Subject: Servo motor for our next feed axes

Hello,

We build machine tools and need an AC servo motor with built-in angle feedback for their horizontal feed axes. We expect to take 6,000 a year. It is a mid-priced product: it must be dependable, but not exotic.

The rating is 1 kW at 3,000 rpm: 3.18 N m continuous and 21.6 N m for half a second when accelerating. It must also hold 5 N m at standstill. Our amplifier gives 135 V at the motor, 5.3 A continuous at speed, 9.8 A at standstill and 38 A for those bursts. To match our slides, the rotor inertia should be at least 10 kg cm². No holding brake is needed.

The machine fixes the front: a 130 mm square flange, a 110 h7 pilot 3 mm high, and four M8 bolts on a 145 mm circle, put in from behind. The shaft tip stands 58 mm in front of the flange. It has a 1:10 taper, 16 mm at the large end and 28 mm long, a 5 mm key and an M10 x 1.25 thread. The tip may see 392 N across and 490 N along the shaft, either way. Bearings should last 10,000 hours at an average of 1,000 rpm.

Behind the flange we have 165 mm, up to a guard that comes off for service. Without cable plugs, the motor may reach 125 mm above the shaft axis and 75 mm to each side. It should weigh no more than 8 kg.

Our cables end in MIL-C-5015 plugs of shell size 22: a power plug with eight places on an 18 mm circle, five of them with contacts, and a 19-way feedback plug. The amplifier supplies 5 V at 150 mA and reads a serial angle over a request pair and a data pair. We need 200,000 counts a turn, and the angle within the turn at switch-on. The machine homes itself.

Coolant splashes the motor, so it must be IP65 except at the shaft, where machine oil stands against it. Ambient is up to 40 °C. Feedback faults must be repairable with the motor left on the machine.

## Design

### What the rating and the shaft loads ask for

3.18 N m at 314 rad/s is 1 kW, so the continuous point is modest. The hard points are the 21.6 N m burst, seven times that, and the 165 mm behind the flange.

The tip load has a long lever. With bearing centres 13 and 98 mm behind the flange, 392 N at the tip puts 392 × 156/85 = 719 N on the front bearing and 392 × 71/85 = 327 N on the rear one. I assume the 490 N acts at the same time.

### Torque in a short body

At the burst, a rotor 76 mm in diameter in a 50 mm stack needs 21.6/(2π × 0.0385² × 0.05) = 46 kPa of shear in the air gap. Surface magnets can do that briefly. An induction rotor manages perhaps half, so its stack would be 100 mm long and the motor about 199 mm. That loses.

The winding has a similar choice. Overlapping coils have heads some 20 mm long at each end. Coils wound on single teeth stand out only 7.5 mm, which saves about 25 mm. Overlapping coils would bring the motor to about 174 mm, so I take twelve teeth with one coil each, and eight poles.

Each coil has 95 turns of 0.6 mm wire, and the four coils of a phase are in parallel. With an estimated 0.9 mWb a pole at 200 Hz, a phase gives 4.44 × 200 × 95 × 0.84 × 0.0009 = 64 V, or 110 V between lines. That leaves 25 V for the winding's drop and corresponds to 0.61 N m an ampere. The rated torque then takes 5.2 A. The burst takes 35 A before saturation, which leaves little of the 38 A.

Twelve teeth and eight poles cog every 15 degrees. The magnets therefore sit in two rows, staggered by 7.5 degrees, with a moulded cage between them to set pitch and stagger. They are glued to the core and banded with glass tape, leaving a 1 mm air gap.

The rotor core is a solid steel drum rather than a spoked one, because the slides want inertia. Core, magnets, brass balance plates and shaft add up to about 13.8 kg cm².

### A housing that holds the stator hot

A die-cast pot would save a bracket. But one degree of draft over 87 mm is 1.5 mm a side to bore away, into the porous heart of the casting, just where the shrink fit pulls. An extruded 6063-T6 tube between two die-cast brackets has sound metal there. The grooves, corner reliefs and bolt passages also come straight from the die. The reliefs let an M8 head 13 mm across pass with 1.6 mm to spare.

The stator is 0.2 mm larger than its 118 mm bore. Aluminium outgrows steel by about 0.00136 mm a kelvin at this diameter, so even the widest H7 bore keeps its grip to 140 °C. A 3 mm spring pin backs it up. At peak torque the pin would see 21.6/0.059 = 366 N, against 3.16 kN in single shear.

The 100 laminations are stacked in three blocks, turned by 120 degrees. The pin's notch is thus closed at both ends, and the pin locks the stack lengthwise too.

Four M5 x 100 bolts draw the brackets together. They run outside the O-rings on the spigots, so their holes need no seals.

### Shaft and bearings

The front bearing is a 6006, fixed both ways. A shoulder and a circlip hold its inner ring. A 5 mm steel retainer with three M5 screws holds its outer ring. The rear 6204 floats under a 90 N wave washer, because the aluminium body outgrows the shaft by about 0.08 mm over the bearing span when 80 K warmer. An O-ring in the seat keeps its outer ring from creeping.

With axial load and preload together, the front bearing carries about 0.56 × 719 + 1.6 × 580 = 1.33 kN. Against a capacity of 13.2 kN that is some 975 million turns, or 16,000 hours at 1,000 rpm.

The shaft is C45, with a ground seal track. One 12 mm radius leads from the track down to 16 mm, where the tip load gives 392 × 43/402 = 42 MPa. The 8.2 mm relief behind the thread sees 87 MPa if the load really stands at the tip. A hub on the taper spares it that, but not the nut's tension. Tightened with 17 N m, the nut lets the taper carry about 40 N m by friction, so the key is a back-up.

### An angle to 18 bits

The simplest encoder puts its disc on the motor shaft. At the tracks' radius of 17.6 mm, a run-out of 0.01 mm is already 24 counts of 262,144, and the rear bearing can shift by as much in its sliding seat. So the encoder is a unit with its own spindle in two small bonded bearings. Its glass disc is centred to 0.003 mm on the running spindle.

An Oldham disc in PPS-GF40 joins shaft and spindle. Plain tongues would rattle in their slots, so each has one solid flank and two spring leaves. They keep it seated up to 28 N mm. The bare motor's hardest acceleration, 21.6/0.00138 = 15,700 rad/s², needs about 23; the leaves' relaxation when hot isn't worked out yet.

### Leads, plugs and sealing

A ring-shaped board behind the coils joins the 24 coil ends, which are wound round terminal pins in the rear insulator. Three 1.5 mm² leads run from it through a window in the housing into a die-cast connector block. They have slack there, so the receptacle can be lifted for soldering. The earth lead has its own M4 screw under the block. The fifth power pin is spare.

The feedback receptacle sits on the side of the encoder cover. Its six wires are long enough to lift the cover off before unplugging. The overheat sensor is on the encoder board, so no wire joins the winding's room to the 5 V side.

Flat gaskets are 1.5 mm thick and squeezed to 1.2 mm, where metal meets metal. The same bare faces carry the earth. The shaft seal's lip faces the machine's oil.

### Making 6,000 a year

This volume pays for dies and moulds. Brackets, block, encoder base and cover are die-cast in A380, with only fits, joint faces and holes machined. Laminations are stamped. Insulators, cage and coupling are moulded, which asks for draft and a plain parting face. Shaft, core, spindle and disc hub are turned. Bearings, seal, magnets, receptacles, code disc and screws are bought.

### Assembly and service

The wound stator drops into the housing at 160 °C and is pinned. The rotor is banded before it is magnetised, then gets its bearings, retainer, front bracket and seal, and is guided into the stator as one unit. Rear bracket, frame bolts, connector block and encoder follow. Direct current in two phases then holds the rotor, and the encoder stores that angle as its zero.

To change the encoder, take off the machine's guard first, because the cover needs about 41 mm of travel to the rear. Then remove four cover screws, the plug and four base screws. The motor stays on the machine, but the new encoder must be given its zero, and the axis must be free to move for that.

### Check against the brief

- Rated speed and torque: 5.2 of 5.3 A and 110 V by calculation, without seal drag and iron loss. With these it may need more turns; to be worked out and tested.
- 21.6 N m burst: little current in reserve; saturation must be calculated, and the teeth widened if it takes too much; to be tested.
- 5 N m at standstill: 8.2 of 9.8 A and about 60 W in the copper, up to two thirds of it in one phase; temperature at 40 °C ambient to be tested.
- Inertia: met, about 13.8 kg cm² against 10.
- Flange, pilot and shaft end: met, as specified: 130 mm, 110 h7 × 3 and 145 mm; tip at 58 mm, taper 16 × 28.
- Shaft loads and life: life met by calculation, about 16,000 hours at the front bearing against 10,000; the shaft's fatigue at keyway and thread relief has still to be calculated.
- Room: met, with 149 of 165 mm behind the flange, 109 of 125 mm above the axis, and 67 of 75 mm to the side at the feedback receptacle.
- Mass: met, about 7 of 8 kg.
- Feedback: the disc is absolute within a turn; the board's chips aren't in the model yet. For 262,144 counts the encoder board must divide each of the disc's 1,024 lines by 256; this and the 150 mA supply limit are to be tested.
- Plugs: shell size and pin counts met, 22 with 5 and 19 pins; which five of the eight power places have contacts is to be asked.
- IP65, and oil at the shaft: to be tested.
- Repair on the machine: possible with the guard off, if the buyer's amplifier can set the new zero; that is to be asked.
- Cost: not costed; to be priced before release.

Some weak spots stay open. The power contacts are rated 23 A and see up to 38 A in bursts; their maker must confirm this. The winding has no sensor of its own and relies on the amplifier's overload trip; unless the buyer confirms that this protects it, a sensor must be added. The detector chip is a special part and still needs a second source.

design.py (build123d, millimetres) builds the pieces and their assembly, and ends with product, the parts list, where each made piece names the folder of its shop programs. Its other words: bodies: what moves as one, the first standing still; joins: how the copies of a body hold; joints: a tree, each at 0 in the pose drawn; cables: drawn only; order: each copy with the way it comes from, and how far; show: about six seconds of the product at work; stands: false if it is held, hung or bolted down; mounted: what a wall, door or bench holds; part_of: the larger machine; in_place: wound, tied or threaded where it sits; yearly: how many are made in a year; spec: the ratings, loads, sizes and flows of such a product; drives: what moves each axis; tools: tool points with their payload. Part 1 of 2:

FILE: design.py
"""AC servo motor, 1 kW at 3000 rpm, 130 mm flange, taper shaft, optical encoder.

Pieces on the axis are built along z, which points to the rear, with y up. A size that ends in _AT is a
station: millimetres behind the flange face. Castings are drawn raw, then machined.
"""

import math

from build123d import *


STOCK = 0.5  # on machined faces of die castings
CAST_R = 0.5  # in their inside corners
LEAD_IN = 0.5
SLIP = 0.03  # play of spigots, off the shaft
SHRINK = 0.05  # interference of the rotor core and its plates
K5 = 0.01  # bearing journals over size
CLEAR = {3: 3.4, 5: 5.5}  # clearance holes, ISO 273
GASKET_T, GASKET_GAP = 1.5, 1.2  # free, and squeezed until metal meets metal
GASKET_PLAY, STOP_D = 0.1, 5.2  # in a rebate; the bosses that a receptacle is screwed down on
BONDED_T, BONDED = 1, {3: (3.6, 7.5), 5: (5.7, 10)}  # bonded seals under screws that reach the inside
BOARD_T = 1.6

# Front bracket: 130 mm servo flange, pilot 110 h7, four M8 bolts on a circle of 145
FLANGE, FLANGE_CORNERS, FLANGE_T = 130, 165, 12
PILOT_D, PILOT_H = 110, 3
STEP_D, STEP_DEPTH = 89, 0.5
MOUNT_PCD, MOUNT_D = 145, 9
TIE_PCD, TIE_ANGLE, TIE_L = 135, 30, 100  # four M5 frame bolts
RETAINER_PCD, RETAINER_ANGLE, RETAINER_SCREW_L = 70, 90, 22  # three M5 screws
POCKET_D, POCKET_AT = 14.5, 4.5  # their cored counterbores
SEAL_D, SEAL_OD, SEAL_W = 30, 45, 7
FACE_AT = STEP_DEPTH - PILOT_H
SEAL_AT = FACE_AT + SEAL_W
SEAL_LIP_D, BEARING_LIP_D = 41, 50
FRONT_BEARING, FRONT_BEARING_AT = (30, 55, 13), 6.5  # 6006
FRONT_HUB_D, FRONT_RIB, FRONT_RIB_AT, RETAINER_BOSS_D = 60, 3, 14, 12
FLANGE_SKIN, FLANGE_RIM, FLANGE_LAND, MOUNT_BOSS_D, TIE_BOSS_D = 4, 2.6, 27, 15, 10  # the flange is cored from behind
RETAINER_D, RETAINER_BORE, RETAINER_T, RETAINER_GAP = 85, 49, 5, 0.2
RETAINER_AT = FRONT_BEARING_AT + FRONT_BEARING[2]
FRONT_HUB_AT = RETAINER_AT - RETAINER_GAP
SPIGOT_D, SPIGOT_BORE, SPIGOT_L = 120, 114, 5  # on both brackets
ORING_D, ORING_CORD, GROOVE_D, GROOVE_W = 117, 1.5, 117.6, 2

# Housing
HOUSING_AT, HOUSING_L = 15, 87
FLAT_W, RELIEF_R, EDGE_R = 84, 12, 1
SHOULDER_W, SIDE_W, SIDE_H = 126, 129, 56
FLUTE_X, FLUTE_W, FLUTE_DEPTH, FLUTE_PITCH, FLUTES = 23, 3, 2, 6.2, 3
SIDE_FLUTE_Y = 22
PROFILE_BORE, RECESS_L = 116, 5.3
PROFILE_HOLE_D = 6  # the frame bolts' holes stay as extruded, with room for the profile's scatter
WINDOW_W, WINDOW_L, WINDOW_R, WINDOW_AT = 22, 13, 4, 88.5  # for the phase leads
EARTH_X, EARTH_AT, EARTH_ANGLE = 13.2, 78, -105
BLOCK_THREAD, BLOCK_DRILL = 5.2, 6  # depths of the four blind M3 holes
PIN_D, PIN_L, PIN_AT, PIN_IN = 3, 10, 60.3, 2  # the spring pin that clocks the stator and locks it lengthwise

# Stator: twelve teeth, 95 turns of 0.6 wire on each, four coils in parallel, in star; 0.61 N m an ampere when hot
STATOR_D, STATOR_BORE = 118, 78
STATOR_SHRINK = 0.2  # the housing goes on at 160 C, and in the widest H7 bore still grips at 140 C
STACK_AT, STACK_L, SHEET_T = 35, 50, 0.5
BLOCKS = ((47, 120), (7, 0), (46, 240))  # sheets and their turn: the outer blocks shut both ends of the pin's notch
TEETH, TOOTH_W, TOOTH_TIP, TOOTH_ROOT = 12, 10.5, 41.2, 51.5
MOUTH_W, MOUTH_TO, COIL_GAP = 2.4, 40.4, 2.2  # the winding needle's way
LINER_T, CUFF = 0.25, 2  # slot liner, and how far it stands out of the stack
SADDLE_H, CHEEK_H, CHEEK_T, CHEEK_BORE, CHEEK_PLAY = 3, 8, 1.6, 78.4, 0.05  # end insulator
END_TURN = 4.5
TAIL_D, WRAP_H = 0.65, 1.4  # coil ends, wound round their terminals
TERMINAL_D, TERMINAL_L, TERMINAL_IN, TERMINAL_X, TERMINAL_Y, TERMINAL_HOLE = 1, 8, 3, 52.9, 10.4, 1.25
TERMINAL_GRIP = 0.01  # on the shank; its knurl cuts further into the stud
STUD_W, STUD_H, STUD_OUT = 3, 5.5, 54.4  # the insulator's studs that carry the terminals
PEG_D, PEG_H, PEG_HOLE, PEG_ANGLES = 1.8, 3.4, 2, (0, 180, 270)  # the board goes on one way only
RING_D, RING_BORE = 114, 83  # connection board
LEAD_D, LEAD_Y, LEAD_PITCH = 2, 53.2, 5.4  # 1.5 mm2 in ETFE; pads and planes keep 3 from the housing
COMB_W, COMB_Z = 2.1, 3.5  # slots in the insulator that the leads are bedded in
LOOPS = ((6.4, 1.8), (9, 1.8), (9, 6), (6.4, 6))  # radius and height of each power lead's slack in the block
STACK_END = STACK_AT + STACK_L
RING_AT = STACK_END + CHEEK_H

# Rotor: eight surface poles under a glass band, air gap 1; two rows, staggered by half a period of the cogging
ROTOR_D, BAND_T, POLES, MAGNET_ARC = 76, 0.4, 8, 39
MAGNET_ROWS, STAGGER = 2, 7.5
MAGNET_L = STACK_L / MAGNET_ROWS
CAGE_D, CAGE_T, CAGE_PLAY, FINGER_L, FINGER_ARC = 74, 1.5, 0.2, 8, 5.6  # the cage between the rows sets pitch and stagger
CORE_L = STACK_L + CAGE_T
CORE_AT = STACK_AT - CAGE_T / 2
CORE_D, CORE_BORE = 68, 36
PLATE_D, PLATE_T = 74, 3

# Shaft: 1:10 taper of 16 x 28 with M10 x 1.25, the feed-drive shaft end of this frame size
TIP_AT, THREAD_D, THREAD_P, THREAD_L = -58, 10, 1.25, 12
THREAD_RELIEF_D, THREAD_RELIEF_W = 8.2, 2.5
TAPER_D, TAPER_L, TAPER = 16, 28, 0.1
NECK_R, TRACK_AT = 12, -4.5
TRACK_D, TRACK_LEAD = SEAL_D - SLIP, (0.3, 1)  # the bearing slides over the seal's track, and the lip up its lead-in
TAPER_AT = TIP_AT + THREAD_L
KEY_W, KEY_L, KEY_FLOOR, KEY_AT = 5, 20, 4.3, -32  # DIN 6885 A, on the underside
KEYWAY_W = KEY_W - 0.03  # P9
CLIP_GROOVE_D, CLIP_GROOVE_W, CLIP_T = 28.6, 1.6, 1.5  # DIN 471
COLLAR_D, COLLAR_AT, REAR_SHOULDER_D = 40, 22, 26
REAR_BEARING, REAR_BEARING_AT = (20, 47, 14), 91  # 6204
UNDERCUT_W, UNDERCUT = 1.1, 0.3  # run-out for the grinding wheel
COUPLING_D, TAIL_AT, SLOT_W, SLOT_DEPTH = 18, 111, 3, 3.2
CENTRE_D, REAR_CENTRE_D = 3.2, 7.5  # 60 degree centres; the rear one leaves a whole cone of 3.8 under the slot
NUT_AF, NUT_HEX, NUT_H, NUT_AT = 17, 7, 8.8, -49.6
WASHER_D, WASHER_T = 21, 1.6

# Rear bracket
REAR_AT = HOUSING_AT + HOUSING_L
REAR_T = 3
REAR_WEB, REAR_HUB_L, BOSS_D, BOSS_H, REAR_HOLE = 1, 12, 54, 5, 36
REAR_RIB, REAR_PAD, REAR_PAD_L = 3, 8, 4.4
FOOT_THREAD, FOOT_DRILL = 4.8, 5.6  # depths of the cover's four blind M3 holes
WAVE_OD, WAVE_ID, WAVE_T, WAVE_H = 46.6, 39.2, 0.6, 2.2
CREEP_GROOVE_D, CREEP_AT = 49.5, REAR_BEARING_AT + REAR_BEARING[2] / 2  # an O-ring keeps the floating outer ring from turning in its seat
WAVE_AT = REAR_BEARING_AT + REAR_BEARING[2]
ENCODER_AT = REAR_AT + REAR_T

# Encoder
BASE_D, BASE_WALL, DECK_H, DECK_T = 60, 3.5, 27.5, 3
EAR_PCD, EAR_D, EAR_T = 66.4, 7.2, 3  # four M3 screws
POST_PCD, POST_D, POST_H, POST_THREAD = 51.6, 6.6, 32.5, 5.8  # three M3 screws
DOWEL_D, DOWEL_L, DOWEL_IN, DOWEL_HOLE, DOWEL_POST_D = 2, 6, 4, 2.05, 5.4  # two dowels place the detector over the tracks
GUARD_D, GUARD_T, GUARD_GAP = 58.8, 1.7, 0.4  # a wall between deck and board shuts the disc off from the harness
SIGHT_D, SIGHT_Z = 10, 11.5  # through it the spindle's slot is seen and turned onto the coupling's tongue
SMALL_BEARING, SMALL_BEARING_Z, SMALL_HUB_D, SMALL_LIP_D = (8, 16, 5), 15.8, 23, 14  # two 688
SMALL_GAP = 0.2  # between them: the outer rings are bonded first, then the inner ones under a preload of 10 N
LED_D, LED_L, LED_FLANGE, LED_Y, LED_WAY, LED_WAY_D = 7, 5.2, 8, 17.6, (10, 21), 4  # its parallel beam of 6 covers the tracks, which span 4.4
OLDHAM_D, OLDHAM_T, OLDHAM_PLAY = 23, 3, 0.8  # end play for the lengths' tolerances and for heat
TONGUE_L, TONGUE_H = 17, 3
LEAF_T, LEAF_ROOT, LEAF_SLIT, PAD_L, PAD_H = 0.8, 1.8, 1, 0.8, 0.25  # two spring leaves on each tongue
LEAF_BEND = 0.08  # in the slot: 1.7 N a leaf, so a tongue slides under 2 N and stays on its solid flank to 28 N mm
TONGUE_W = SLOT_W + LEAF_BEND  # free, over the pads
SPINDLE_AT = TAIL_AT + OLDHAM_T + OLDHAM_PLAY
SPINDLE_HEAD, SPINDLE_SHOULDER_D, SPINDLE_L = 5, 10, 21.7
HUB_AT = ENCODER_AT + SMALL_BEARING_Z + 2 * SMALL_BEARING[2] + SMALL_GAP
HUB_D, HUB_BORE, HUB_NOSE, HUB_SEAT, HUB_L = 20, 8, 2.3, 3.8, 5.5
DISC_D, DISC_BORE, DISC_T = 42, 12, 1.1
DISC_PLAY = 0.3  # room to centre its tracks on the running spindle
BOARD_D, BOARD_FLAT_X = 59, -23.8
SOCKET_PITCH, SOCKET_DEPTH, SOCKET_H, SOCKET_IN, PLUG_OUT = 2, 8, 6.4, 1, 2  # Molex DuraClik, side entry
WIRE_D, WIRE_PITCH, HAIRPIN_R, HAIRPIN_ANGLE = 1, 1.2, 32.5, 135  # the harness; its slack lies between base and cover
BOARD_AT = ENCODER_AT + POST_H
COVER_D, COVER_H, COVER_R, COVER_DRAFT, COVER_WALL = 78.5, 44, 8, 3, 2.4
FOOT_W, FOOT_CORNERS, FOOT_T, FOOT_PCD, FOOT_REBATE = 84, 106, 3, 94, 3  # four M3 screws
BOX_X, BOX_W, BOX_WALL, BOX_Z = -45, 46, 5, 22.3  # the encoder receptacle's box

# Receptacles: MIL-C-5015 box mounting, shell size 22, thread 1 3/8-18 UNEF
SHELL_FLANGE, SHELL_FLANGE_T, SHELL_FLANGE_R, SHELL_HOLES, SHELL_HOLE_D = 41.3, 3, 4, 31.8, 3.2
SHELL_D, SHELL_BORE, SHELL_H, SHELL_PITCH, SHELL_TURNS = 34.9, 31, 21, 1.41, 11
BARREL_D, BARREL_L, BARREL_HOLE, INSERT_D, INSERT_H = 31.7, 7, 33, 28.5, 5
CONTACT_H, POWER_PIN, POWER_PCD, SIGNAL_PIN, SIGNAL_PITCH = 17.5, 2.4, 18, 1.6, 5.1
POWER_CUP, SIGNAL_CUP = 4, 3
PLAIN_T, SPRING = 0.5, {3: (5.6, 1), 4: (7, 1.2), 5: (8.8, 1.6)}  # washers: ISO 7092 M3, DIN 7980

# Connector block: half width, front corner, front bow and back, from the receptacle's axis
BLOCK_AT, BLOCK_H, BLOCK_WALL = 79, 22, 3.2
BLOCK_FOOT = (21.3, -33, -35, 22)
BLOCK_TOP = (20.6, -27.5, -29.5, 21)
BLOCK_PAD, BLOCK_RIM = 8, 1.2  # round each screw; the rim that stands on the housing round the gasket
BLOCK_SEAT = [foot + (top - foot) * (STOCK + GASKET_GAP) / (STOCK + BLOCK_H) for foot, top in zip(BLOCK_FOOT, BLOCK_TOP)]  # at the floor of the rebate


def lean(height, degrees):
    """What a wall with this draft moves in over this height."""
    return height * math.tan(math.radians(degrees))


def polar(radius, degrees):
    return radius * math.cos(math.radians(degrees)), radius * math.sin(math.radians(degrees))


def turned(x, y, degrees):
    return polar(math.hypot(x, y), math.degrees(math.atan2(y, x)) + degrees)


def circle_of(diameter, count, start=0):
    return [polar(diameter / 2, start + 360 * k / count) for k in range(count)]


def rounded(corners):
    """Each corner as the points where its edges end: one if it is sharp, or the start, middle and end of its arc."""
    spots = []
    for before, corner, after in zip(corners[-1:] + corners[:-1], corners, corners[1:] + corners[:1]):
        here = Vector(corner[:2])
        if len(corner) == 2:
            spots.append([here])
            continue
        a, b = (Vector(before[:2]) - here).normalized(), (Vector(after[:2]) - here).normalized()
        half, r = math.acos(a.dot(b)) / 2, corner[2]
        spots.append([here + a * (r / math.tan(half)), here + (a + b).normalized() * (r / math.sin(half) - r), here + b * (r / math.tan(half))])
    return spots


def outline(corners, plane=Plane.XZ):
    """A face through corners (a, b); a third number rounds that corner."""
    spots = rounded(corners)
    lines = [Edge.make_line(a[-1], b[0]) for a, b in zip(spots, spots[1:] + spots[:1])]
    arcs = [Edge.make_three_point_arc(*spot) for spot in spots if len(spot) == 3]
    with BuildSketch(plane) as sketch:
        make_face(lines + arcs)
    return sketch.sketch


def mirrored(quarter):
    """A whole outline from the corners of its first quarter, given from +x round to +y."""
    half = [*quarter, *[(-c[0], *c[1:]) for c in reversed(quarter)]]
    return [*half, *[(c[0], -c[1], *c[2:]) for c in reversed(half)]]


def inside_corners(part):
    """The sharp hollow edges of a casting, which the die rounds."""
    sides = {}
    for face in part.faces():
        for edge in face.edges():
            normal = face.normal_at(edge @ 0.5)
            sides.setdefault(edge, []).append((normal, normal.cross(edge % 0.5)))
    return ShapeList(edge for edge, pair in sides.items() if pair[0][1].dot(pair[-1][0]) > 0.44)


UP = (Align.CENTER, Align.CENTER, Align.MIN)
DOWN = (Align.CENTER, Align.CENTER, Align.MAX)
MOUNT_HOLES = circle_of(MOUNT_PCD, 4, 45)
TIE_HOLES = circle_of(TIE_PCD, 4, TIE_ANGLE)
PROFILE_HOLES = TIE_HOLES + circle_of(TIE_PCD, 4, -TIE_ANGLE)
RETAINER_HOLES = circle_of(RETAINER_PCD, 3, RETAINER_ANGLE)
EAR_HOLES = circle_of(EAR_PCD, 4, 45)
FOOT_HOLES = circle_of(FOOT_PCD, 4, 45)
POST_HOLES = circle_of(POST_PCD, 3)
DOWEL_HOLES = circle_of(POST_PCD, 2, 90)
SHELL_SCREWS = [(a * SHELL_HOLES / 2, b * SHELL_HOLES / 2) for a, b in ((1, 1), (-1, 1), (-1, -1), (1, -1))]
POWER_PLACES = circle_of(POWER_PCD, 8, 90)
POWER_PINS = POWER_PLACES[:5]  # the other three places are blank
SIGNAL_PINS = [(0, 0), *circle_of(2 * SIGNAL_PITCH, 6), *circle_of(4 * SIGNAL_PITCH, 12)]
LEAD_HOLES = [(k * LEAD_PITCH, LEAD_Y) for k in (-1, 0, 1)]
TOOTH_ANGLES = [360 * k / TEETH for k in range(TEETH)]
TERMINALS = [turned(TERMINAL_X, y, turn) for turn in TOOTH_ANGLES for y in (TERMINAL_Y, -TERMINAL_Y)]
PEGS = [polar(TERMINAL_X, turn) for turn in PEG_ANGLES]
MAGNET_PLACES = [(row, 360 * k / POLES + row * STAGGER) for row in range(MAGNET_ROWS) for k in range(POLES)]


def body_corners(flutes):
    """The section of housing and rear bracket: a square with relieved corners."""
    side, top = [(SIDE_W / 2, SIDE_H / 2, 10), (SHOULDER_W / 2, FLAT_W / 2, EDGE_R)], [(FLAT_W / 2, FLANGE / 2, EDGE_R)]
    if flutes:
        x, y, r = SIDE_W / 2, SIDE_FLUTE_Y, 0.4
        side[:0] = [(x, y, r), (x - FLUTE_DEPTH, y, r), (x - FLUTE_DEPTH, y + FLUTE_W, r), (x, y + FLUTE_W, r)]
        for k in reversed(range(FLUTES)):
            x, y = FLUTE_X + k * FLUTE_PITCH, FLANGE / 2
            top += [(x + FLUTE_W, y, r), (x + FLUTE_W, y - FLUTE_DEPTH, r), (x, y - FLUTE_DEPTH, r), (x, y, r)]
    return mirrored([*side, (FLAT_W / 2, FLAT_W / 2, RELIEF_R), *top])


def spigot(face, way):
    """Corners of a bracket's spigot with its O-ring groove, from the joint face to the tip."""
    r, land = (SPIGOT_D - SLIP) / 2, (SPIGOT_L - GROOVE_W) / 2
    steps = [(r, 0), (r, land), (GROOVE_D / 2, land), (GROOVE_D / 2, land + GROOVE_W), (r, land + GROOVE_W), (r, SPIGOT_L - LEAD_IN), (r - LEAD_IN, SPIGOT_L)]
    return [(radius, face + way * z) for radius, z in steps]


# Front bracket; z = 0 is the flange face
FRONT_PILOT = [(FLANGE_CORNERS / 2 + 1, 0), (PILOT_D / 2, 0), (PILOT_D / 2, LEAD_IN - PILOT_H), (PILOT_D / 2 - LEAD_IN, -PILOT_H), (STEP_D / 2, -PILOT_H), (STEP_D / 2, FACE_AT)]
FRONT_SEAL_SEAT = [(SEAL_OD / 2 + 0.3, FACE_AT), (SEAL_OD / 2, FACE_AT + 0.8), (SEAL_OD / 2, SEAL_AT), (SEAL_LIP_D / 2, SEAL_AT)]
FRONT_BEARING_SEAT = [(FRONT_BEARING[1] / 2 + LEAD_IN, FRONT_HUB_AT), (FRONT_BEARING[1] / 2, FRONT_HUB_AT - LEAD_IN), (FRONT_BEARING[1] / 2, FRONT_BEARING_AT),
                      (BEARING_LIP_D / 2, FRONT_BEARING_AT), (BEARING_LIP_D / 2, FRONT_BEARING_AT - 0.5), (SEAL_LIP_D / 2, FRONT_BEARING_AT - 0.5)]


def flange_pockets():
    """The floors of the pockets between spigot, rim and bosses."""
    across = FLANGE - 2 * FLANGE_RIM - 1
    with BuildSketch(Plane.XY.offset(FLANGE_SKIN)) as pockets:
        Rectangle(across, across)
        Circle(FLANGE_CORNERS / 2 - FLANGE_RIM - 2, mode=Mode.INTERSECT)
        Circle(SPIGOT_D / 2 + 1.3, mode=Mode.SUBTRACT)
        with PolarLocations(0, 2, angular_range=180):
            Rectangle(FLANGE, FLANGE_LAND, mode=Mode.SUBTRACT)
        with PolarLocations(MOUNT_PCD / 2 - 7, 4, 45):
            Rectangle(14, MOUNT_BOSS_D / 2, mode=Mode.SUBTRACT)
        with Locations(*MOUNT_HOLES):
            Circle(MOUNT_BOSS_D / 2, mode=Mode.SUBTRACT)
        with Locations(*TIE_HOLES):
            Circle(TIE_BOSS_D / 2, mode=Mode.SUBTRACT)
        fillet(pockets.vertices(), 0.8)
    return pockets.sketch


def front_bracket_casting():
    hub, rim, hub_end, spigot_end = FRONT_HUB_D / 2, SPIGOT_BORE / 2, FRONT_HUB_AT + STOCK, HOUSING_AT + SPIGOT_L + STOCK
    seal, seat, lip = SEAL_OD / 2 - STOCK / 2, FRONT_BEARING[1] / 2 - STOCK, SEAL_LIP_D / 2 - STOCK
    with BuildPart() as casting:
        with BuildSketch(Plane.XY.offset(-STOCK)):
            Rectangle(FLANGE, FLANGE)
            Circle(FLANGE_CORNERS / 2, mode=Mode.INTERSECT)
        extrude(amount=HOUSING_AT + 2 * STOCK, taper=1.2)
        with BuildSketch(Plane.XY.offset(FLANGE_T)):  # room for the mounting bolts' heads
            with GridLocations(FLAT_W + 60, FLAT_W + 60, 2, 2):
                RectangleRounded(60, 60, RELIEF_R)
        extrude(amount=5, taper=-10, mode=Mode.SUBTRACT)
        for pocket in flange_pockets().faces():
            extrude(pocket, amount=HOUSING_AT, dir=(0, 0, 1), taper=-2.5, mode=Mode.SUBTRACT)
        with Locations(*[(x, y, -STOCK) for x, y in MOUNT_HOLES]):
            Cone(MOUNT_D / 2 - 0.9, MOUNT_D / 2 - 0.3, FLANGE_T + STOCK, align=UP, mode=Mode.SUBTRACT)
        with Locations(*[(x, y, HOUSING_AT + STOCK) for x, y in TIE_HOLES]):
            Cone(1.4, 1.9, 10, align=DOWN, mode=Mode.SUBTRACT)
        Cylinder(SPIGOT_D / 2 - 1, 60, mode=Mode.SUBTRACT)
        revolve(outline([(seal, FACE_AT - STOCK), (STEP_D / 2 - STOCK - 0.1, FACE_AT - STOCK), (STEP_D / 2 - STOCK, -PILOT_H - STOCK), (PILOT_D / 2 + STOCK, -PILOT_H - STOCK),
                         (PILOT_D / 2 + STOCK + 0.2, -STOCK), (SPIGOT_D / 2 + STOCK + 0.2, -STOCK), (SPIGOT_D / 2 + STOCK + 0.2, HOUSING_AT + STOCK), (SPIGOT_D / 2 + STOCK, spigot_end),
                         (rim + 0.3, spigot_end), (rim - 0.45, 3.5, 1.5), (50, 0.5, 4), (hub + 0.8, 0.5, 1), (hub, hub_end), (seat, hub_end), (seat - 0.5, FRONT_BEARING_AT + STOCK),
                         (lip, FRONT_BEARING_AT + STOCK), (lip - 0.2, SEAL_AT - STOCK), (seal - 0.35, SEAL_AT - STOCK)]), Axis.Z)
        with BuildSketch():  # ribs
            with PolarLocations((hub + rim) / 2, 6, RETAINER_ANGLE):
                Rectangle(rim - hub + 4, FRONT_RIB + 1)
        extrude(amount=FRONT_RIB_AT, taper=2.5)
        with Locations(*RETAINER_HOLES):
            Cone(POCKET_D / 2 + 3, POCKET_D / 2 + 2.6, POCKET_AT + 3, align=UP)
        with BuildSketch():
            with PolarLocations(RETAINER_PCD / 2, 3, RETAINER_ANGLE):
                Circle(RETAINER_BOSS_D / 2)
                Rectangle(RETAINER_PCD / 2 - seat - 0.5, RETAINER_BOSS_D, align=(Align.MAX, Align.CENTER))
        extrude(amount=hub_end, taper=2.3)
        with Locations(*[(x, y, hub_end) for x, y in RETAINER_HOLES]):
            Cone(1.75, 2.5, hub_end - POCKET_AT - 1.5, align=DOWN, mode=Mode.SUBTRACT)
        with Locations(*[(x, y, FACE_AT - STOCK) for x, y in RETAINER_HOLES]):
            Cone(POCKET_D / 2, POCKET_D / 2 - 0.45, POCKET_AT - FACE_AT + STOCK, align=UP, mode=Mode.SUBTRACT)
        corners = inside_corners(casting.part).filter_by_position(Axis.Z, -1, hub_end)
        fillet([edge for edge in corners if edge.center().Z < FLANGE_T - 0.1 or math.hypot(edge.center().X, edge.center().Y) < rim], CAST_R)
    return casting.part


def make_front_bracket():
    spigot_end = HOUSING_AT + SPIGOT_L
    with BuildPart() as bracket:
        add(front_bracket_casting())
        revolve(outline([(0, -9), (FRONT_PILOT[0][0], -9), *FRONT_PILOT, *FRONT_SEAL_SEAT, *reversed(FRONT_BEARING_SEAT), (45, FRONT_HUB_AT), (45, spigot_end),
                         *reversed(spigot(HOUSING_AT, 1)), (FRONT_PILOT[0][0], HOUSING_AT), (FRONT_PILOT[0][0], 30), (0, 30)]), Axis.Z, mode=Mode.SUBTRACT)
        with Locations(*MOUNT_HOLES):
            Hole(MOUNT_D / 2)
        with Locations(*RETAINER_HOLES):
            Hole(CLEAR[5] / 2)
        with Locations(*[Pos(x, y) * Rot(180, 0, 0) for x, y in TIE_HOLES]):
            CounterSinkHole(2.5, 3, counter_sink_angle=90)  # M5
    return bracket.part


def make_bearing_retainer():
    with BuildPart() as retainer:
        with BuildSketch():
            Circle(RETAINER_D / 2)
            Circle(RETAINER_BORE / 2, mode=Mode.SUBTRACT)
        extrude(amount=RETAINER_T)
        with Locations(*RETAINER_HOLES):
            Hole(2.5)  # M5
    return retainer.part


# Housing; z = 0 is its front end
HOUSING_FRONT_BORE = [(SPIGOT_D / 2 + 0.4, 0), (SPIGOT_D / 2, 1), (SPIGOT_D / 2, RECESS_L), (STATOR_D / 2 + LEAD_IN, RECESS_L), (STATOR_D / 2, RECESS_L + 1.5),
                      (STATOR_D / 2, STACK_END - HOUSING_AT), (PROFILE_BORE / 2 - 1, STACK_END - HOUSING_AT)]
HOUSING_REAR_BORE = [(r, HOUSING_L - z) for r, z in [*HOUSING_FRONT_BORE[:3], (PROFILE_BORE / 2 - 1, RECESS_L)]]
BLOCK_SCREWS = [(x, BLOCK_AT + z - HOUSING_AT) for x, z in SHELL_SCREWS]
EARTH_SCREW, PIN_HOLE = (-EARTH_X, EARTH_AT - HOUSING_AT), (0, PIN_AT - HOUSING_AT)


def make_housing():
    with BuildPart() as housing:
        with BuildSketch():
            add(outline(body_corners(True), Plane.XY))
            Circle(PROFILE_BORE / 2, mode=Mode.SUBTRACT)
            with Locations(*PROFILE_HOLES):
                Circle(PROFILE_HOLE_D / 2, mode=Mode.SUBTRACT)
        extrude(amount=HOUSING_L)
        revolve(outline([(0, 0), *HOUSING_FRONT_BORE, *reversed(HOUSING_REAR_BORE), (0, HOUSING_L)]), Axis.Z, mode=Mode.SUBTRACT)
        with BuildSketch(Plane.XZ.offset(-FLANGE / 2)):
            with Locations((0, WINDOW_AT - HOUSING_AT)):
                RectangleRounded(WINDOW_W, WINDOW_L, WINDOW_R)
            with Locations(EARTH_SCREW):
                Circle(2)  # M4
            with Locations(PIN_HOLE):
                Circle(PIN_D / 2)
        extrude(amount=15, mode=Mode.SUBTRACT)
        with Locations(*[Pos(x, FLANGE / 2, z) * Rot(-90, 0, 0) for x, z in BLOCK_SCREWS]):
            Cylinder(1.5, BLOCK_THREAD, align=DOWN, mode=Mode.SUBTRACT)  # M3
            Cylinder(1.25, BLOCK_DRILL, align=DOWN, mode=Mode.SUBTRACT)
    return housing.part


def slot_corners(turn):
    """The slot that follows the tooth at this angle, from inside the bore round its two flanks."""
    half = 180 / TEETH
    at = lambda x, y, angle, *r: (*turned(x, y, turn + angle), *r)
    flank = lambda s: [at(STATOR_BORE / 2 - 2, -s * MOUTH_W / 2, half), at(MOUTH_TO, -s * MOUTH_W / 2, half),
                       at(TOOTH_TIP, s * TOOTH_W / 2, half - s * half, 0.5), at(TOOTH_ROOT, s * TOOTH_W / 2, half - s * half, 0.5)]
    return [*flank(1), at(TOOTH_ROOT, lean(TOOTH_ROOT, half), 0), *reversed(flank(-1))]


PIN_NOTCH = [(x * PIN_D / 2, STATOR_D / 2 + y) for x, y in ((1, 0.5), (-1, 0.5), (-1, -PIN_IN - 0.2), (1, -PIN_IN - 0.2))]


def make_stator_lamination():
    with BuildPart() as lamination:
        with BuildSketch():
            Circle((STATOR_D + STATOR_SHRINK) / 2)
            Circle(STATOR_BORE / 2, mode=Mode.SUBTRACT)
            with PolarLocations(0, TEETH):
                add(outline(slot_corners(0), Plane.XY), mode=Mode.SUBTRACT)
            add(outline(PIN_NOTCH, Plane.XY), mode=Mode.SUBTRACT)
        extrude(amount=SHEET_T)
    return lamination.part


def make_slot_liner():
    """x runs out along the middle of the slot; the paper is open at its mouth."""
    with BuildPart() as liner:
        with BuildSketch():
            add(outline(slot_corners(-180 / TEETH)[1:-1], Plane.XY))
            offset(amount=-LINER_T, mode=Mode.SUBTRACT)
            Rectangle(2 * (MOUTH_TO + 1), MOUTH_W + 2 * LINER_T, mode=Mode.SUBTRACT)
        extrude(amount=STACK_L + 2 * CUFF)
    return liner.part


def sunk(sketch, top, depth, draft):
    """A pocket of this outline that narrows from its top downward."""
    with BuildPart() as pocket:
        extrude(sketch, amount=depth, taper=draft)
        mirror(about=Plane.XY.offset(top / 2), mode=Mode.REPLACE)
    return pocket.part


def outer_cheek(inside, studs):
    """The insulator's twelve-sided rim, notched for the wire round each terminal and for the phase leads."""
    with BuildSketch() as room:
        RegularPolygon(inside + lean(CHEEK_H, 0.75), TEETH, major_radius=False, rotation=180 / TEETH)
    with BuildSketch() as notches:
        with Locations(*studs):
            Rectangle(2 * STUD_W, STUD_W + 0.5)
    with BuildSketch() as comb:
        with Locations(*LEAD_HOLES):
            Rectangle(COMB_W + 2 * lean(CHEEK_H - COMB_Z, 1), 3 * CHEEK_T)
    with BuildPart() as cheek:
        with BuildSketch() as rim:
            RegularPolygon(inside + CHEEK_T, TEETH, major_radius=False, rotation=180 / TEETH)
            fillet(rim.vertices(), 2 * CHEEK_T)
        extrude(amount=CHEEK_H, taper=0.75)
        for sketch, floor, draft in ((room, 0, 0.75), (notches, STUD_H, 1), (comb, COMB_Z, 1)):
            add(sunk(sketch.sketch, CHEEK_H, CHEEK_H - floor, draft), mode=Mode.SUBTRACT)
    return cheek.part


def make_end_insulator():
    """z = 0 lies on the end of the stack; it is located between the cuffs of the slot liners."""
    inner, outer = TOOTH_TIP - CHEEK_PLAY, TOOTH_ROOT + CHEEK_PLAY
    studs = [Rot(0, 0, turn) * Pos(TERMINAL_X, y) for turn in TOOTH_ANGLES for y in (TERMINAL_Y, -TERMINAL_Y)]
    with BuildPart() as insulator:
        with PolarLocations((inner + outer) / 2, TEETH):
            Box(outer - inner + 1, TOOTH_W - 2 * CHEEK_PLAY, SADDLE_H, align=UP)
        fillet(insulator.edges().group_by(Axis.Z)[-1].filter_by(lambda edge: edge.length > outer - inner + 0.5), SADDLE_H - CUFF)
        with BuildSketch() as cheeks:
            RegularPolygon(inner, TEETH, major_radius=False, rotation=180 / TEETH)
            Circle(CHEEK_BORE / 2, mode=Mode.SUBTRACT)
            with PolarLocations(0, TEETH):
                add(outline(slot_corners(0), Plane.XY), mode=Mode.SUBTRACT)
        for cheek in cheeks.faces():
            extrude(cheek, amount=CHEEK_H, dir=(0, 0, 1), taper=0.75)
        add(outer_cheek(outer, studs))
        for places, height in ((studs, STUD_H), ([Rot(0, 0, turn) * Pos(TERMINAL_X, 0) for turn in PEG_ANGLES], CHEEK_H)):
            with BuildSketch():
                with Locations(*[place * Pos(STUD_OUT - TERMINAL_X, 0) for place in places]):
                    Rectangle(STUD_OUT - outer - 0.3, STUD_W, align=(Align.MAX, Align.CENTER))
            extrude(amount=height, taper=0.75)
        with Locations(*[(x, y, STUD_H) for x, y in TERMINALS]):
            Cylinder((TERMINAL_D - TERMINAL_GRIP) / 2, TERMINAL_IN, align=DOWN, mode=Mode.SUBTRACT)
        with Locations(*[(x, y, CHEEK_H) for x, y in PEGS]):
            Cone(PEG_D / 2, PEG_D / 2 - 0.05, PEG_H, align=UP)
        chamfer(insulator.edges().group_by(Axis.Z)[-1], 0.4)
    return insulator.part


def make_coil():
    """x runs out along the tooth, and z = 0 is the middle of the stack; both ends are wound round their terminals."""
    window, inside, first, last = STACK_L + 2 * SADDLE_H, TOOTH_W / 2 + LINER_T, TOOTH_TIP + 2 * LINER_T, TOOTH_ROOT - 2 * LINER_T
    with BuildPart() as coil:
        for x in (first, last):
            width = 2 * lean(x, 180 / TEETH) - COIL_GAP
            with BuildSketch(Plane.YZ.offset(x)):
                RectangleRounded(width, window + 2 * END_TURN, width / 2 - inside)
        loft()
        with BuildSketch(Plane.YZ.offset(first)):
            RectangleRounded(2 * inside, window, SADDLE_H - CUFF)
        extrude(amount=last - first, mode=Mode.SUBTRACT)
        wraps = [(TERMINAL_X, y, STACK_L / 2 + STUD_H + 0.1) for y in (TERMINAL_Y, -TERMINAL_Y)]
        with Locations(*wraps):
            Cylinder(TERMINAL_D / 2 + TAIL_D, WRAP_H, align=UP)
            Box(TERMINAL_X - last + 2 * TAIL_D, TAIL_D, TAIL_D, align=(Align.MAX, Align.CENTER, Align.MIN))
            with Locations((last - TERMINAL_X - TAIL_D, 0)):
                Box(2 * TAIL_D, TAIL_D, 2 * TAIL_D, align=DOWN)
        with Locations(*wraps):
            Cylinder((TERMINAL_D + SLIP) / 2, WRAP_H, align=UP, mode=Mode.SUBTRACT)
    return coil.part


def make_pin(d, length):
    with BuildPart() as pin:
        Cylinder(d / 2, length, align=UP)
        chamfer(pin.edges().filter_by(GeomType.CIRCLE), 0.15 * d)
    return pin.part


def make_connection_board():
    with BuildPart() as board:
        with BuildSketch():
            Circle(RING_D / 2)
            Circle(RING_BORE / 2, mode=Mode.SUBTRACT)
            with Locations(*TERMINALS):
                Circle(TERMINAL_HOLE / 2, mode=Mode.SUBTRACT)
            with Locations(*PEGS):
                Circle(PEG_HOLE / 2, mode=Mode.SUBTRACT)
            with Locations(*LEAD_HOLES):
                Circle(LEAD_D / 2, mode=Mode.SUBTRACT)
        extrude(amount=BOARD_T)
    return board.part


# Shaft; z is the station
NECK_AT = TRACK_AT - math.sqrt(NECK_R**2 - (NECK_R + TRACK_LEAD[0] - (TRACK_D - TAPER_D) / 2) ** 2)
SEAT_AT, SEAT_END = CORE_AT - PLATE_T, CORE_AT + CORE_L + PLATE_T
JOURNALS = {"track": (TRACK_D, TRACK_AT + TRACK_LEAD[1], FRONT_BEARING_AT - CLIP_T), "front": (FRONT_BEARING[0] + K5, FRONT_BEARING_AT - CLIP_T / 2, RETAINER_AT),
            "core": (CORE_BORE + SHRINK, SEAT_AT, SEAT_END), "rear": (REAR_BEARING[0] + K5, REAR_BEARING_AT, WAVE_AT + 1)}
SHAFT_GROOVES = {"thread": (THREAD_RELIEF_D, TAPER_AT - THREAD_RELIEF_W, THREAD_RELIEF_W), "circlip": (CLIP_GROOVE_D, FRONT_BEARING_AT - CLIP_GROOVE_W, CLIP_GROOVE_W),
                 "front": (FRONT_BEARING[0] - 2 * UNDERCUT, RETAINER_AT - UNDERCUT_W, UNDERCUT_W), "core": (CORE_BORE - 2 * UNDERCUT, SEAT_AT, UNDERCUT_W),
                 "rear": (REAR_BEARING[0] - 2 * UNDERCUT, REAR_BEARING_AT, UNDERCUT_W)}


def shaft_contour(stock=0):
    """The shaft's front and rear contour, each from its end to the collar, with this stock on the ground faces."""
    seal, front, core, rear = (d / 2 + stock for d, _, _ in JOURNALS.values())
    big, small, c = TAPER_D / 2, (TAPER_D - TAPER * TAPER_L) / 2, LEAD_IN
    nose = [(THREAD_D / 2 - 1, TIP_AT), (THREAD_D / 2, TIP_AT + 1), (THREAD_D / 2, TAPER_AT), (small + stock, TAPER_AT), (big + stock, TAPER_AT + TAPER_L), (big + stock, NECK_AT)]
    track = [(seal - TRACK_LEAD[0], TRACK_AT), (seal, JOURNALS["track"][1]), (seal, JOURNALS["track"][2]), (front, JOURNALS["front"][1]), (front, RETAINER_AT),
             (CORE_BORE / 2, RETAINER_AT), (CORE_BORE / 2, COLLAR_AT), (COLLAR_D / 2 - c, COLLAR_AT), (COLLAR_D / 2, COLLAR_AT + c)]
    back = [(COUPLING_D / 2 - c, TAIL_AT), (COUPLING_D / 2, TAIL_AT - c), (COUPLING_D / 2, WAVE_AT + 1), (rear - stock - c, WAVE_AT + 1), (rear, WAVE_AT - stock / c), (rear, REAR_BEARING_AT),
            (REAR_SHOULDER_D / 2, REAR_BEARING_AT), (REAR_SHOULDER_D / 2, SEAT_END + 1), (core - stock - c, SEAT_END + 1), (core, SEAT_END - stock / c), (core, SEAT_AT), (COLLAR_D / 2, SEAT_AT)]
    return nose, track, back


def make_shaft():
    nose, track, back = shaft_contour()
    centre, rear_centre = (d / 2 / lean(1, 30) for d in (CENTRE_D, REAR_CENTRE_D))
    with BuildPart() as shaft:
        with BuildSketch(Plane.XZ):
            with BuildLine():
                Polyline(*track, *reversed(back), (REAR_CENTRE_D / 2, TAIL_AT), (0, TAIL_AT - rear_centre), (0, TIP_AT + centre), (CENTRE_D / 2, TIP_AT), *nose)
                RadiusArc(nose[-1], track[0], NECK_R)
            make_face()
            for d, start, width in SHAFT_GROOVES.values():
                with Locations((d / 2, start)):
                    Rectangle(2, width, align=Align.MIN, mode=Mode.SUBTRACT)
        revolve(axis=Axis.Z)
        with BuildSketch(Plane.XZ.offset(KEY_FLOOR)):
            with Locations((0, KEY_AT)):
                SlotOverall(KEY_L, KEYWAY_W, rotation=90)
        extrude(amount=KEY_W, mode=Mode.SUBTRACT)
        with Locations((0, 0, TAIL_AT)):
            Box(2 * COUPLING_D, SLOT_W, SLOT_DEPTH, align=DOWN, mode=Mode.SUBTRACT)
    return shaft.part


def make_rotor_core():
    with BuildPart() as core:
        with BuildSketch():
            Circle(CORE_D / 2)
            Circle(CORE_BORE / 2, mode=Mode.SUBTRACT)
        extrude(amount=CORE_L)
        chamfer(core.edges().filter_by(GeomType.CIRCLE), LEAD_IN)
    return core.part


def make_balance_plate():
    with BuildPart() as plate:
        with BuildSketch():
            Circle(PLATE_D / 2)
            Circle(CORE_BORE / 2, mode=Mode.SUBTRACT)
        extrude(amount=PLATE_T)
        chamfer(plate.faces().sort_by(Axis.Z)[0].inner_wires()[0].edges(), 0.3)
    return plate.part


def make_magnet():
    inside, outside = CORE_D / 2, ROTOR_D / 2 - BAND_T
    with BuildPart() as magnet:
        revolve(outline([(inside, 0), (outside, 0), (outside, MAGNET_L), (inside, MAGNET_L)]), Axis.Z, MAGNET_ARC)
        chamfer(magnet.edges().filter_by(Axis.Z).sort_by(lambda e: math.hypot(e.center().X, e.center().Y))[-2:], 1)
    return magnet.part


def make_magnet_cage():
    """z = 0 is the front of its ring; the fingers on either side stand in the gaps of that row of magnets."""
    inside, outside, gap = (CORE_D + CAGE_PLAY) / 2, CAGE_D / 2, (MAGNET_ARC + 360 / POLES) / 2
    finger = [polar(r, side * FINGER_ARC / 2) for r, side in ((inside + 0.1, -1), (outside - 0.1, -1), (outside - 0.1, 1), (inside + 0.1, 1))]
    with BuildPart() as cage:
        add(make_ring(2 * inside, CAGE_D, CAGE_T))
        for z, turn, length in ((0, gap, -FINGER_L), (CAGE_T, gap + STAGGER, FINGER_L)):
            with BuildSketch(Plane.XY.offset(z)):
                with PolarLocations(0, POLES, turn):
                    add(outline(finger, Plane.XY))
            extrude(amount=length, taper=0.5)
    return cage.part


def make_ring(bore, outside, length):
    with BuildPart() as ring:
        with BuildSketch():
            Circle(outside / 2)
            Circle(bore / 2, mode=Mode.SUBTRACT)
        extrude(amount=length)
    return ring.part


def make_rotor_band():
    return make_ring(ROTOR_D - 2 * BAND_T, ROTOR_D, CORE_L)


# Rear bracket; z = 0 is the face that lies on the housing
BOSS_Z, POCKET_Z = REAR_T + BOSS_H, WAVE_AT + WAVE_H - REAR_AT
REAR_BEARING_SEAT = [(REAR_BEARING[1] / 2 + LEAD_IN, -REAR_HUB_L), (REAR_BEARING[1] / 2, 1 - REAR_HUB_L), (REAR_BEARING[1] / 2, POCKET_Z), (REAR_HOLE / 2, POCKET_Z), (REAR_HOLE / 2, BOSS_Z)]
REAR_BOSS = [((BOSS_D - SLIP) / 2 - LEAD_IN, BOSS_Z), ((BOSS_D - SLIP) / 2, BOSS_Z - LEAD_IN), ((BOSS_D - SLIP) / 2, REAR_T), (FLANGE_CORNERS / 2, REAR_T)]


def rear_bracket_casting():
    hub, rim, seat, hole, back = BOSS_D / 2 + STOCK, SPIGOT_BORE / 2, REAR_BEARING[1] / 2 - STOCK, REAR_HOLE / 2 - STOCK, REAR_T + STOCK
    with BuildPart() as casting:
        with BuildSketch(Plane.XY.offset(back)):
            add(outline(body_corners(False), Plane.XY))
            Circle(rim + 1, mode=Mode.SUBTRACT)
        extrude(amount=-REAR_T - 2 * STOCK, taper=2.5)
        revolve(outline([(hole, BOSS_Z + STOCK), (hole + 0.3, POCKET_Z - STOCK), (seat - 0.6, POCKET_Z - STOCK), (seat, -REAR_HUB_L - STOCK), (hub, -REAR_HUB_L - STOCK), (hub + 0.6, -REAR_WEB, 1.5),
                         (rim - 0.1, -REAR_WEB, 1.5), (rim + 0.3, -SPIGOT_L - STOCK), (SPIGOT_D / 2 + STOCK, -SPIGOT_L - STOCK), (SPIGOT_D / 2 + STOCK + 0.2, -STOCK), (SPIGOT_D / 2 + STOCK + 0.2, back),
                         (hub + 0.2, back), (hub, BOSS_Z + STOCK)]), Axis.Z)
        with BuildSketch():  # ribs, which widen to pads under the encoder's screws
            with PolarLocations((hub + FOOT_PCD / 2) / 2 + 1.25, 4, 45):
                SlotOverall(FOOT_PCD / 2 - hub + 7.5, REAR_PAD + 1)
        extrude(amount=-REAR_PAD_L, taper=6)
        with BuildSketch():
            with PolarLocations((FOOT_PCD / 2 + rim) / 2 + 1, 4, 45):
                Rectangle(rim - FOOT_PCD / 2 + 2, REAR_RIB + 0.6)
        extrude(amount=0.5 - REAR_PAD_L, taper=6)
        fillet(inside_corners(casting.part), CAST_R)
    return casting.part


def make_rear_bracket():
    far = FLANGE_CORNERS / 2
    with BuildPart() as bracket:
        add(rear_bracket_casting())
        revolve(outline([(0, -20), (far, -20), (far, 0), *spigot(0, -1), (45, -SPIGOT_L), (45, -REAR_HUB_L), *REAR_BEARING_SEAT, *REAR_BOSS, (far, 20), (0, 20)]), Axis.Z, mode=Mode.SUBTRACT)
        with Locations(*TIE_HOLES):
            Hole(CLEAR[5] / 2)
        with Locations(*[(x, y, REAR_T) for x, y in FOOT_HOLES]):
            Cylinder(1.5, FOOT_THREAD, align=DOWN, mode=Mode.SUBTRACT)  # M3
            Cylinder(1.25, FOOT_DRILL, align=DOWN, mode=Mode.SUBTRACT)
        with Locations(*EAR_HOLES):
            Hole(1.5)  # M3
        with Locations((0, 0, CREEP_AT - REAR_AT)):
            Cylinder(CREEP_GROOVE_D / 2, GROOVE_W, mode=Mode.SUBTRACT)
    return bracket.part


# Connector block; z = 0 is its foot, z the receptacle's axis, y points to the rear
def block_plan(plan, z, inset=0):
    half, corner, bow, back = plan[0] - inset, plan[1] + inset, plan[2] + inset, plan[3] - inset
    with BuildSketch(Plane.XY.offset(z)) as sketch:
        with BuildLine():
            Polyline((half, corner), (half, back), (-half, back), (-half, corner))
            ThreePointArc((-half, corner), (0, bow), (half, corner))
        make_face()
        front, rear = sketch.vertices().group_by(Axis.Y)
        fillet(rear, max(SHELL_FLANGE_R - inset, 1))
        fillet(sketch.vertices().group_by(Axis.Y)[0], 1.5)
    return sketch.sketch


def block_pads(z):
    with BuildSketch(Plane.XY.offset(z)) as pads:
        with Locations(*SHELL_SCREWS):
            RectangleRounded(BLOCK_PAD, BLOCK_PAD, 3)
    return pads.sketch


def receptacle_stops(place):
    """Four bosses that pass through a receptacle's gasket, so that its screws clamp metal."""
    return [place * Pos(x, y) * Solid.make_cone(STOP_D / 2 + 0.05, STOP_D / 2 - 0.05, GASKET_GAP) for x, y in SHELL_SCREWS]


def connector_block_casting():
    roof, low = BLOCK_H - BLOCK_WALL, -STOCK
    with BuildPart() as casting:
        loft([block_plan(BLOCK_FOOT, low), block_plan(BLOCK_TOP, BLOCK_H)])
        fillet(casting.faces().sort_by(Axis.Z)[-1].edges(), 0.6)
        loft([block_plan(BLOCK_FOOT, low, BLOCK_WALL), block_plan(BLOCK_TOP, roof, BLOCK_WALL)], mode=Mode.SUBTRACT)
        extrude(block_pads(roof), amount=low - roof, taper=2.1)
        with Locations((0, 0, roof)):
            Cone(BARREL_HOLE / 2 + 0.3, BARREL_HOLE / 2, BLOCK_WALL, align=UP, mode=Mode.SUBTRACT)
        add(receptacle_stops(Pos(0, 0, BLOCK_H)))
        fillet(inside_corners(casting.part), CAST_R)
        loft([block_plan(BLOCK_SEAT, low, BLOCK_RIM - 0.08), block_plan(BLOCK_SEAT, GASKET_GAP, BLOCK_RIM)], mode=Mode.SUBTRACT)
    return casting.part


def make_connector_block():
    with BuildPart() as block:
        add(connector_block_casting())
        split(bisect_by=Plane.XY)
        with Locations(*SHELL_SCREWS):
            Hole(CLEAR[3] / 2)
    return block.part


BLOCK_GASKET_WINDOW = [(x * s, y, 1.5) for s in (1, -1) for x, y in [(17.7, -29), (17.7, -19.4), (12.4, -19.4), (12.4, -12.4), (17.7, -12.4), (17.7, 12.4), (12.4, 12.4), (12.4, 18.4)][::s]]


def make_block_gasket():
    with BuildPart() as gasket:
        with BuildSketch():
            add(block_plan(BLOCK_SEAT, 0, BLOCK_RIM + GASKET_PLAY))
            add(outline(BLOCK_GASKET_WINDOW, Plane.XY), mode=Mode.SUBTRACT)
            with Locations(*SHELL_SCREWS):
                Circle(SHELL_HOLE_D / 2, mode=Mode.SUBTRACT)
        extrude(amount=GASKET_T)
    return gasket.part


def make_receptacle_gasket():
    with BuildPart() as gasket:
        with BuildSketch():
            RectangleRounded(SHELL_FLANGE, SHELL_FLANGE, SHELL_FLANGE_R)
            Circle(BARREL_HOLE / 2, mode=Mode.SUBTRACT)
            with Locations(*SHELL_SCREWS):
                Circle(STOP_D / 2 + CAST_R, mode=Mode.SUBTRACT)
        extrude(amount=GASKET_T)
    return gasket.part


# Encoder base; z = 0 is its foot
SMALL_HUB_Z, SMALL_LIP_Z = SMALL_BEARING_Z - 0.5, HUB_AT - ENCODER_AT
BASE_PILOT = [(BOSS_D / 2 + LEAD_IN, 0), (BOSS_D / 2, LEAD_IN), (BOSS_D / 2, BOSS_H + 0.5), (BOSS_D / 2 - 1.5, BOSS_H + 2)]
SMALL_SEAT_R = (SMALL_BEARING[1] + SLIP) / 2  # play for the glue
BASE_BEARING_SEAT = [(SMALL_SEAT_R + 0.3, SMALL_HUB_Z), (SMALL_SEAT_R, SMALL_HUB_Z + 0.3), (SMALL_SEAT_R, SMALL_LIP_Z), (SMALL_LIP_D / 2, SMALL_LIP_Z), (SMALL_LIP_D / 2, DECK_H)]


def flatted(d, flat_x):
    """A circle with a flat on the harness's side."""
    with BuildSketch() as shape:
        Circle(d / 2)
        with Locations((flat_x, 0)):
            Rectangle(d, d + 1, align=(Align.MIN, Align.CENTER), mode=Mode.INTERSECT)
    return shape.sketch


def disc_guard():
    """The wall round the code disc, on a floor that lies within the deck."""
    height = POST_H - GUARD_GAP - DECK_H
    with BuildPart() as guard:
        with BuildSketch(Plane.XY.offset(DECK_H - 1)):
            add(flatted(GUARD_D, BOARD_FLAT_X))
        extrude(amount=height + 1, taper=2.5)
        add(sunk(flatted(GUARD_D - 2 * GUARD_T, BOARD_FLAT_X + GUARD_T), DECK_H + height, height, 5), mode=Mode.SUBTRACT)
        fillet(inside_corners(guard.part), CAST_R)
        Cylinder(SMALL_HUB_D / 2, POST_H, align=UP, mode=Mode.SUBTRACT)
    return guard.part

def encoder_base_casting():
    outside, inside, under, hub, seat = BASE_D / 2, BASE_D / 2 - BASE_WALL, DECK_H - DECK_T, SMALL_HUB_D / 2, SMALL_BEARING[1] / 2 - 0.3
    with BuildPart() as casting:
        revolve(outline([(inside, -STOCK), (outside, -STOCK), (outside - 0.5, DECK_H), (SMALL_LIP_D / 2 - STOCK, DECK_H), (SMALL_LIP_D / 2 - STOCK + 0.2, SMALL_LIP_Z - STOCK), (seat - STOCK, SMALL_LIP_Z - STOCK),
                         (seat, SMALL_HUB_Z - STOCK), (hub, SMALL_HUB_Z - STOCK), (hub + 0.5, under, 1), (inside - 0.85, under, 1)]), Axis.Z)
        with BuildSketch(Plane.XY.offset(-STOCK)):
            with PolarLocations(EAR_PCD / 2 - 3, 4, 45):
                SlotOverall(EAR_D + 6, EAR_D)
            Circle(outside - 1.5, mode=Mode.SUBTRACT)
        extrude(amount=EAR_T + STOCK, taper=3)
        add(disc_guard())
        for holes, d in ((POST_HOLES, POST_D), (DOWEL_HOLES, DOWEL_POST_D)):
            with Locations(*[(x, y, DECK_H) for x, y in holes]):
                Cone(d / 2, d / 2 - 0.3, POST_H + STOCK - DECK_H, align=UP)
        with Locations(*[(x, y, under + 1) for x, y in POST_HOLES]):
            Cone(POST_D / 2 - 0.35, POST_D / 2, 5, align=DOWN)
    return casting.part


def make_encoder_base():
    with BuildPart() as base:
        add(encoder_base_casting())
        revolve(outline([(0, -2), (40, -2), (40, 0), *BASE_PILOT, (15, BASE_PILOT[-1][1]), (15, SMALL_HUB_Z), *BASE_BEARING_SEAT, (15, DECK_H), (15, POST_H), (40, POST_H), (40, 40), (0, 40)]), Axis.Z, mode=Mode.SUBTRACT)
        with Locations(*EAR_HOLES):
            Hole(CLEAR[3] / 2)
        with Locations(*[(x, y, POST_H) for x, y in POST_HOLES]):
            Cylinder(1.5, POST_THREAD, align=DOWN, mode=Mode.SUBTRACT)  # M3
            Cylinder(1.25, POST_THREAD + 2, align=DOWN, mode=Mode.SUBTRACT)
        with Locations(*[(x, y, POST_H) for x, y in DOWEL_HOLES]):
            Cylinder(DOWEL_D / 2, DOWEL_IN + 0.5, align=DOWN, mode=Mode.SUBTRACT)
            Cylinder(DOWEL_D / 2 - 0.1, DOWEL_IN + 1.2, align=DOWN, mode=Mode.SUBTRACT)
        with BuildSketch(Plane.YZ.offset(BASE_D / 2)):
            with Locations((0, SIGHT_Z)):
                Circle(SIGHT_D / 2)
        extrude(amount=-2 * BASE_WALL, mode=Mode.SUBTRACT)
        with Locations((0, LED_Y)):
            Hole(LED_D / 2 + 0.05)
        with Locations(LED_WAY):
            Hole(LED_WAY_D / 2)
    return base.part


SPINDLE_SEAT = ENCODER_AT + SMALL_BEARING_Z - SPINDLE_AT
SPINDLE_R = (SMALL_BEARING[0] - SLIP) / 2  # bearings and hub are bonded on
SPINDLE_CONTOUR = [(SPINDLE_R - 0.3, SPINDLE_L), (SPINDLE_R, SPINDLE_L - 0.3), (SPINDLE_R, SPINDLE_SEAT), (SPINDLE_SHOULDER_D / 2, SPINDLE_SEAT), (SPINDLE_SHOULDER_D / 2, SPINDLE_HEAD),
                   (COUPLING_D / 2 - 0.3, SPINDLE_HEAD), (COUPLING_D / 2, SPINDLE_HEAD - 0.3), (COUPLING_D / 2, 0)]


def make_encoder_spindle():
    with BuildPart() as spindle:
        revolve(outline([(0, 0), *reversed(SPINDLE_CONTOUR), (0, SPINDLE_L)]), Axis.Z)
        Box(SLOT_W, 2 * COUPLING_D, SLOT_DEPTH, align=UP, mode=Mode.SUBTRACT)
        chamfer(spindle.edges().filter_by(GeomType.LINE).filter_by(Axis.Y).group_by(Axis.Z)[0], LEAD_IN)
    return spindle.part


LEAF_X = TONGUE_W / 2 - PAD_H - LEAF_T
TONGUE_SIDES = [Plane.XY.offset(OLDHAM_T), Plane((0, 0, 0), (0, 1, 0), (0, 0, -1))]  # toward the spindle, and toward the shaft


def leaf_windows(side):
    """Openings in the disc under a tongue's two leaves, which leave them free to bend."""
    length = TONGUE_L / 2 + LEAF_SLIT - LEAF_ROOT
    with BuildPart() as windows:
        with BuildSketch(side):
            with Locations(*[(LEAF_X - LEAF_SLIT, end * (LEAF_ROOT + length / 2)) for end in (1, -1)]):
                Rectangle(2 * LEAF_SLIT + LEAF_T + PAD_H, length, align=(Align.MIN, Align.CENTER))
        extrude(amount=-OLDHAM_T)
    return windows.part


def make_tongue():
    """It runs along y, with its solid flank toward -x; each leaf bears on the slot's other flank by a pad at its tip."""
    half, back = TONGUE_W / 2, LEAF_X + LEAF_T
    with BuildPart() as tongue:
        extrude(outline([(-half, 0), (back, 0), (back, TONGUE_H), (LEAD_IN - half, TONGUE_H), (-half, TONGUE_H - LEAD_IN)]), TONGUE_L / 2, both=True)
        for end in (1, -1):
            pad = outline([(back, 0), (half, 0), (half, TONGUE_H - 2 * LEAD_IN), (back, TONGUE_H)], Plane.XZ.offset(end * (TONGUE_L - PAD_L) / 2))
            extrude(pad, PAD_L / 2, both=True)
            with Locations((LEAF_X - LEAF_SLIT / 2, end * (LEAF_ROOT + TONGUE_L / 2))):
                Box(LEAF_SLIT, TONGUE_L, TONGUE_H, align=UP, mode=Mode.SUBTRACT)
    return tongue.part


def make_coupling_disc():
    """An Oldham disc: its crossed tongues slide in the slots of shaft and spindle, and their leaves take up the play."""
    tongue = make_tongue()
    with BuildPart() as disc:
        Cone(OLDHAM_D / 2, OLDHAM_D / 2 - 0.1, OLDHAM_T, align=UP)
        add([leaf_windows(side) for side in TONGUE_SIDES], mode=Mode.SUBTRACT)
        with Locations(*TONGUE_SIDES):
            add(tongue)
    return disc.part


HUB_PILOT_R = (DISC_BORE - DISC_PLAY) / 2
HUB_CONTOUR = [(SPINDLE_SHOULDER_D / 2, 0), (SPINDLE_SHOULDER_D / 2, HUB_NOSE), (HUB_D / 2, HUB_NOSE), (HUB_D / 2, HUB_SEAT), (HUB_PILOT_R, HUB_SEAT), (HUB_PILOT_R, HUB_L - 0.3), (HUB_PILOT_R - 0.3, HUB_L)]


def make_disc_hub():
    with BuildPart() as hub:
        revolve(outline([(HUB_BORE / 2, 0.3), (HUB_BORE / 2 + 0.3, 0), *HUB_CONTOUR, (HUB_BORE / 2, HUB_L)]), Axis.Z)
    return hub.part


LED_PADS = [(LED_WAY[0] + s * 0.9, LED_WAY[1] - s * 0.45) for s in (1, -1)]


def make_encoder_board():
    with BuildPart() as board:
        with BuildSketch():
            add(flatted(BOARD_D, BOARD_FLAT_X))
            with Locations(*DOWEL_HOLES):
                Circle(DOWEL_HOLE / 2, mode=Mode.SUBTRACT)
            with Locations(*POST_HOLES):
                Circle(1.6, mode=Mode.SUBTRACT)
            with Locations(*LED_PADS):
                Circle(0.4, mode=Mode.SUBTRACT)
        extrude(amount=BOARD_T)
    return board.part


# Encoder cover; z = 0 is its foot
COVER_WINDOW_D, BOX_WINDOW = COVER_D - 2 * COVER_WALL + 1, (BOX_X + BOX_WALL, BOX_W - 2 * COVER_WALL)


def cover_foot(z):
    with BuildSketch(Plane.XY.offset(z)) as foot:
        Rectangle(FOOT_W, FOOT_W)
        Circle(FOOT_CORNERS / 2, mode=Mode.INTERSECT)
    return foot.sketch


def cover_window(z, wider=0):
    with BuildSketch(Plane.XY.offset(z)) as window:
        Circle(COVER_WINDOW_D / 2 + wider)
        with Locations((BOX_WINDOW[0] - wider, 0)):
            RectangleRounded(-BOX_WINDOW[0], BOX_WINDOW[1] + 2 * wider, 2.5 + wider, align=(Align.MIN, Align.CENTER))
    return window.sketch


def cover_room():
    roof, inside = COVER_H - COVER_WALL, COVER_WINDOW_D / 2
    with BuildPart() as room:
        with BuildSketch(Plane.XY.offset(-STOCK)):
            with Locations((BOX_WINDOW[0], 0)):
                RectangleRounded(-BOX_WINDOW[0], BOX_WINDOW[1], 2.5, align=(Align.MIN, Align.CENTER))
        extrude(amount=roof + STOCK, taper=1.6)
        fillet(room.faces().sort_by(Axis.Z)[-1].edges(), 1)
        revolve(outline([(0, -STOCK), (inside, -STOCK), (inside - lean(roof + STOCK, COVER_DRAFT), roof, COVER_R - COVER_WALL), (0, roof)]), Axis.Z)
    return room.part


def barrel_core(length):
    """The drafted hole for the receptacle's barrel, from inside the box outward."""
    with BuildPart() as core:
        with BuildSketch(Plane.YZ.offset(BOX_WINDOW[0] + 2)):
            with Locations((0, BOX_Z)):
                Circle(BARREL_HOLE / 2 - 0.4)
        extrude(amount=-length, taper=-4)
    return core.part
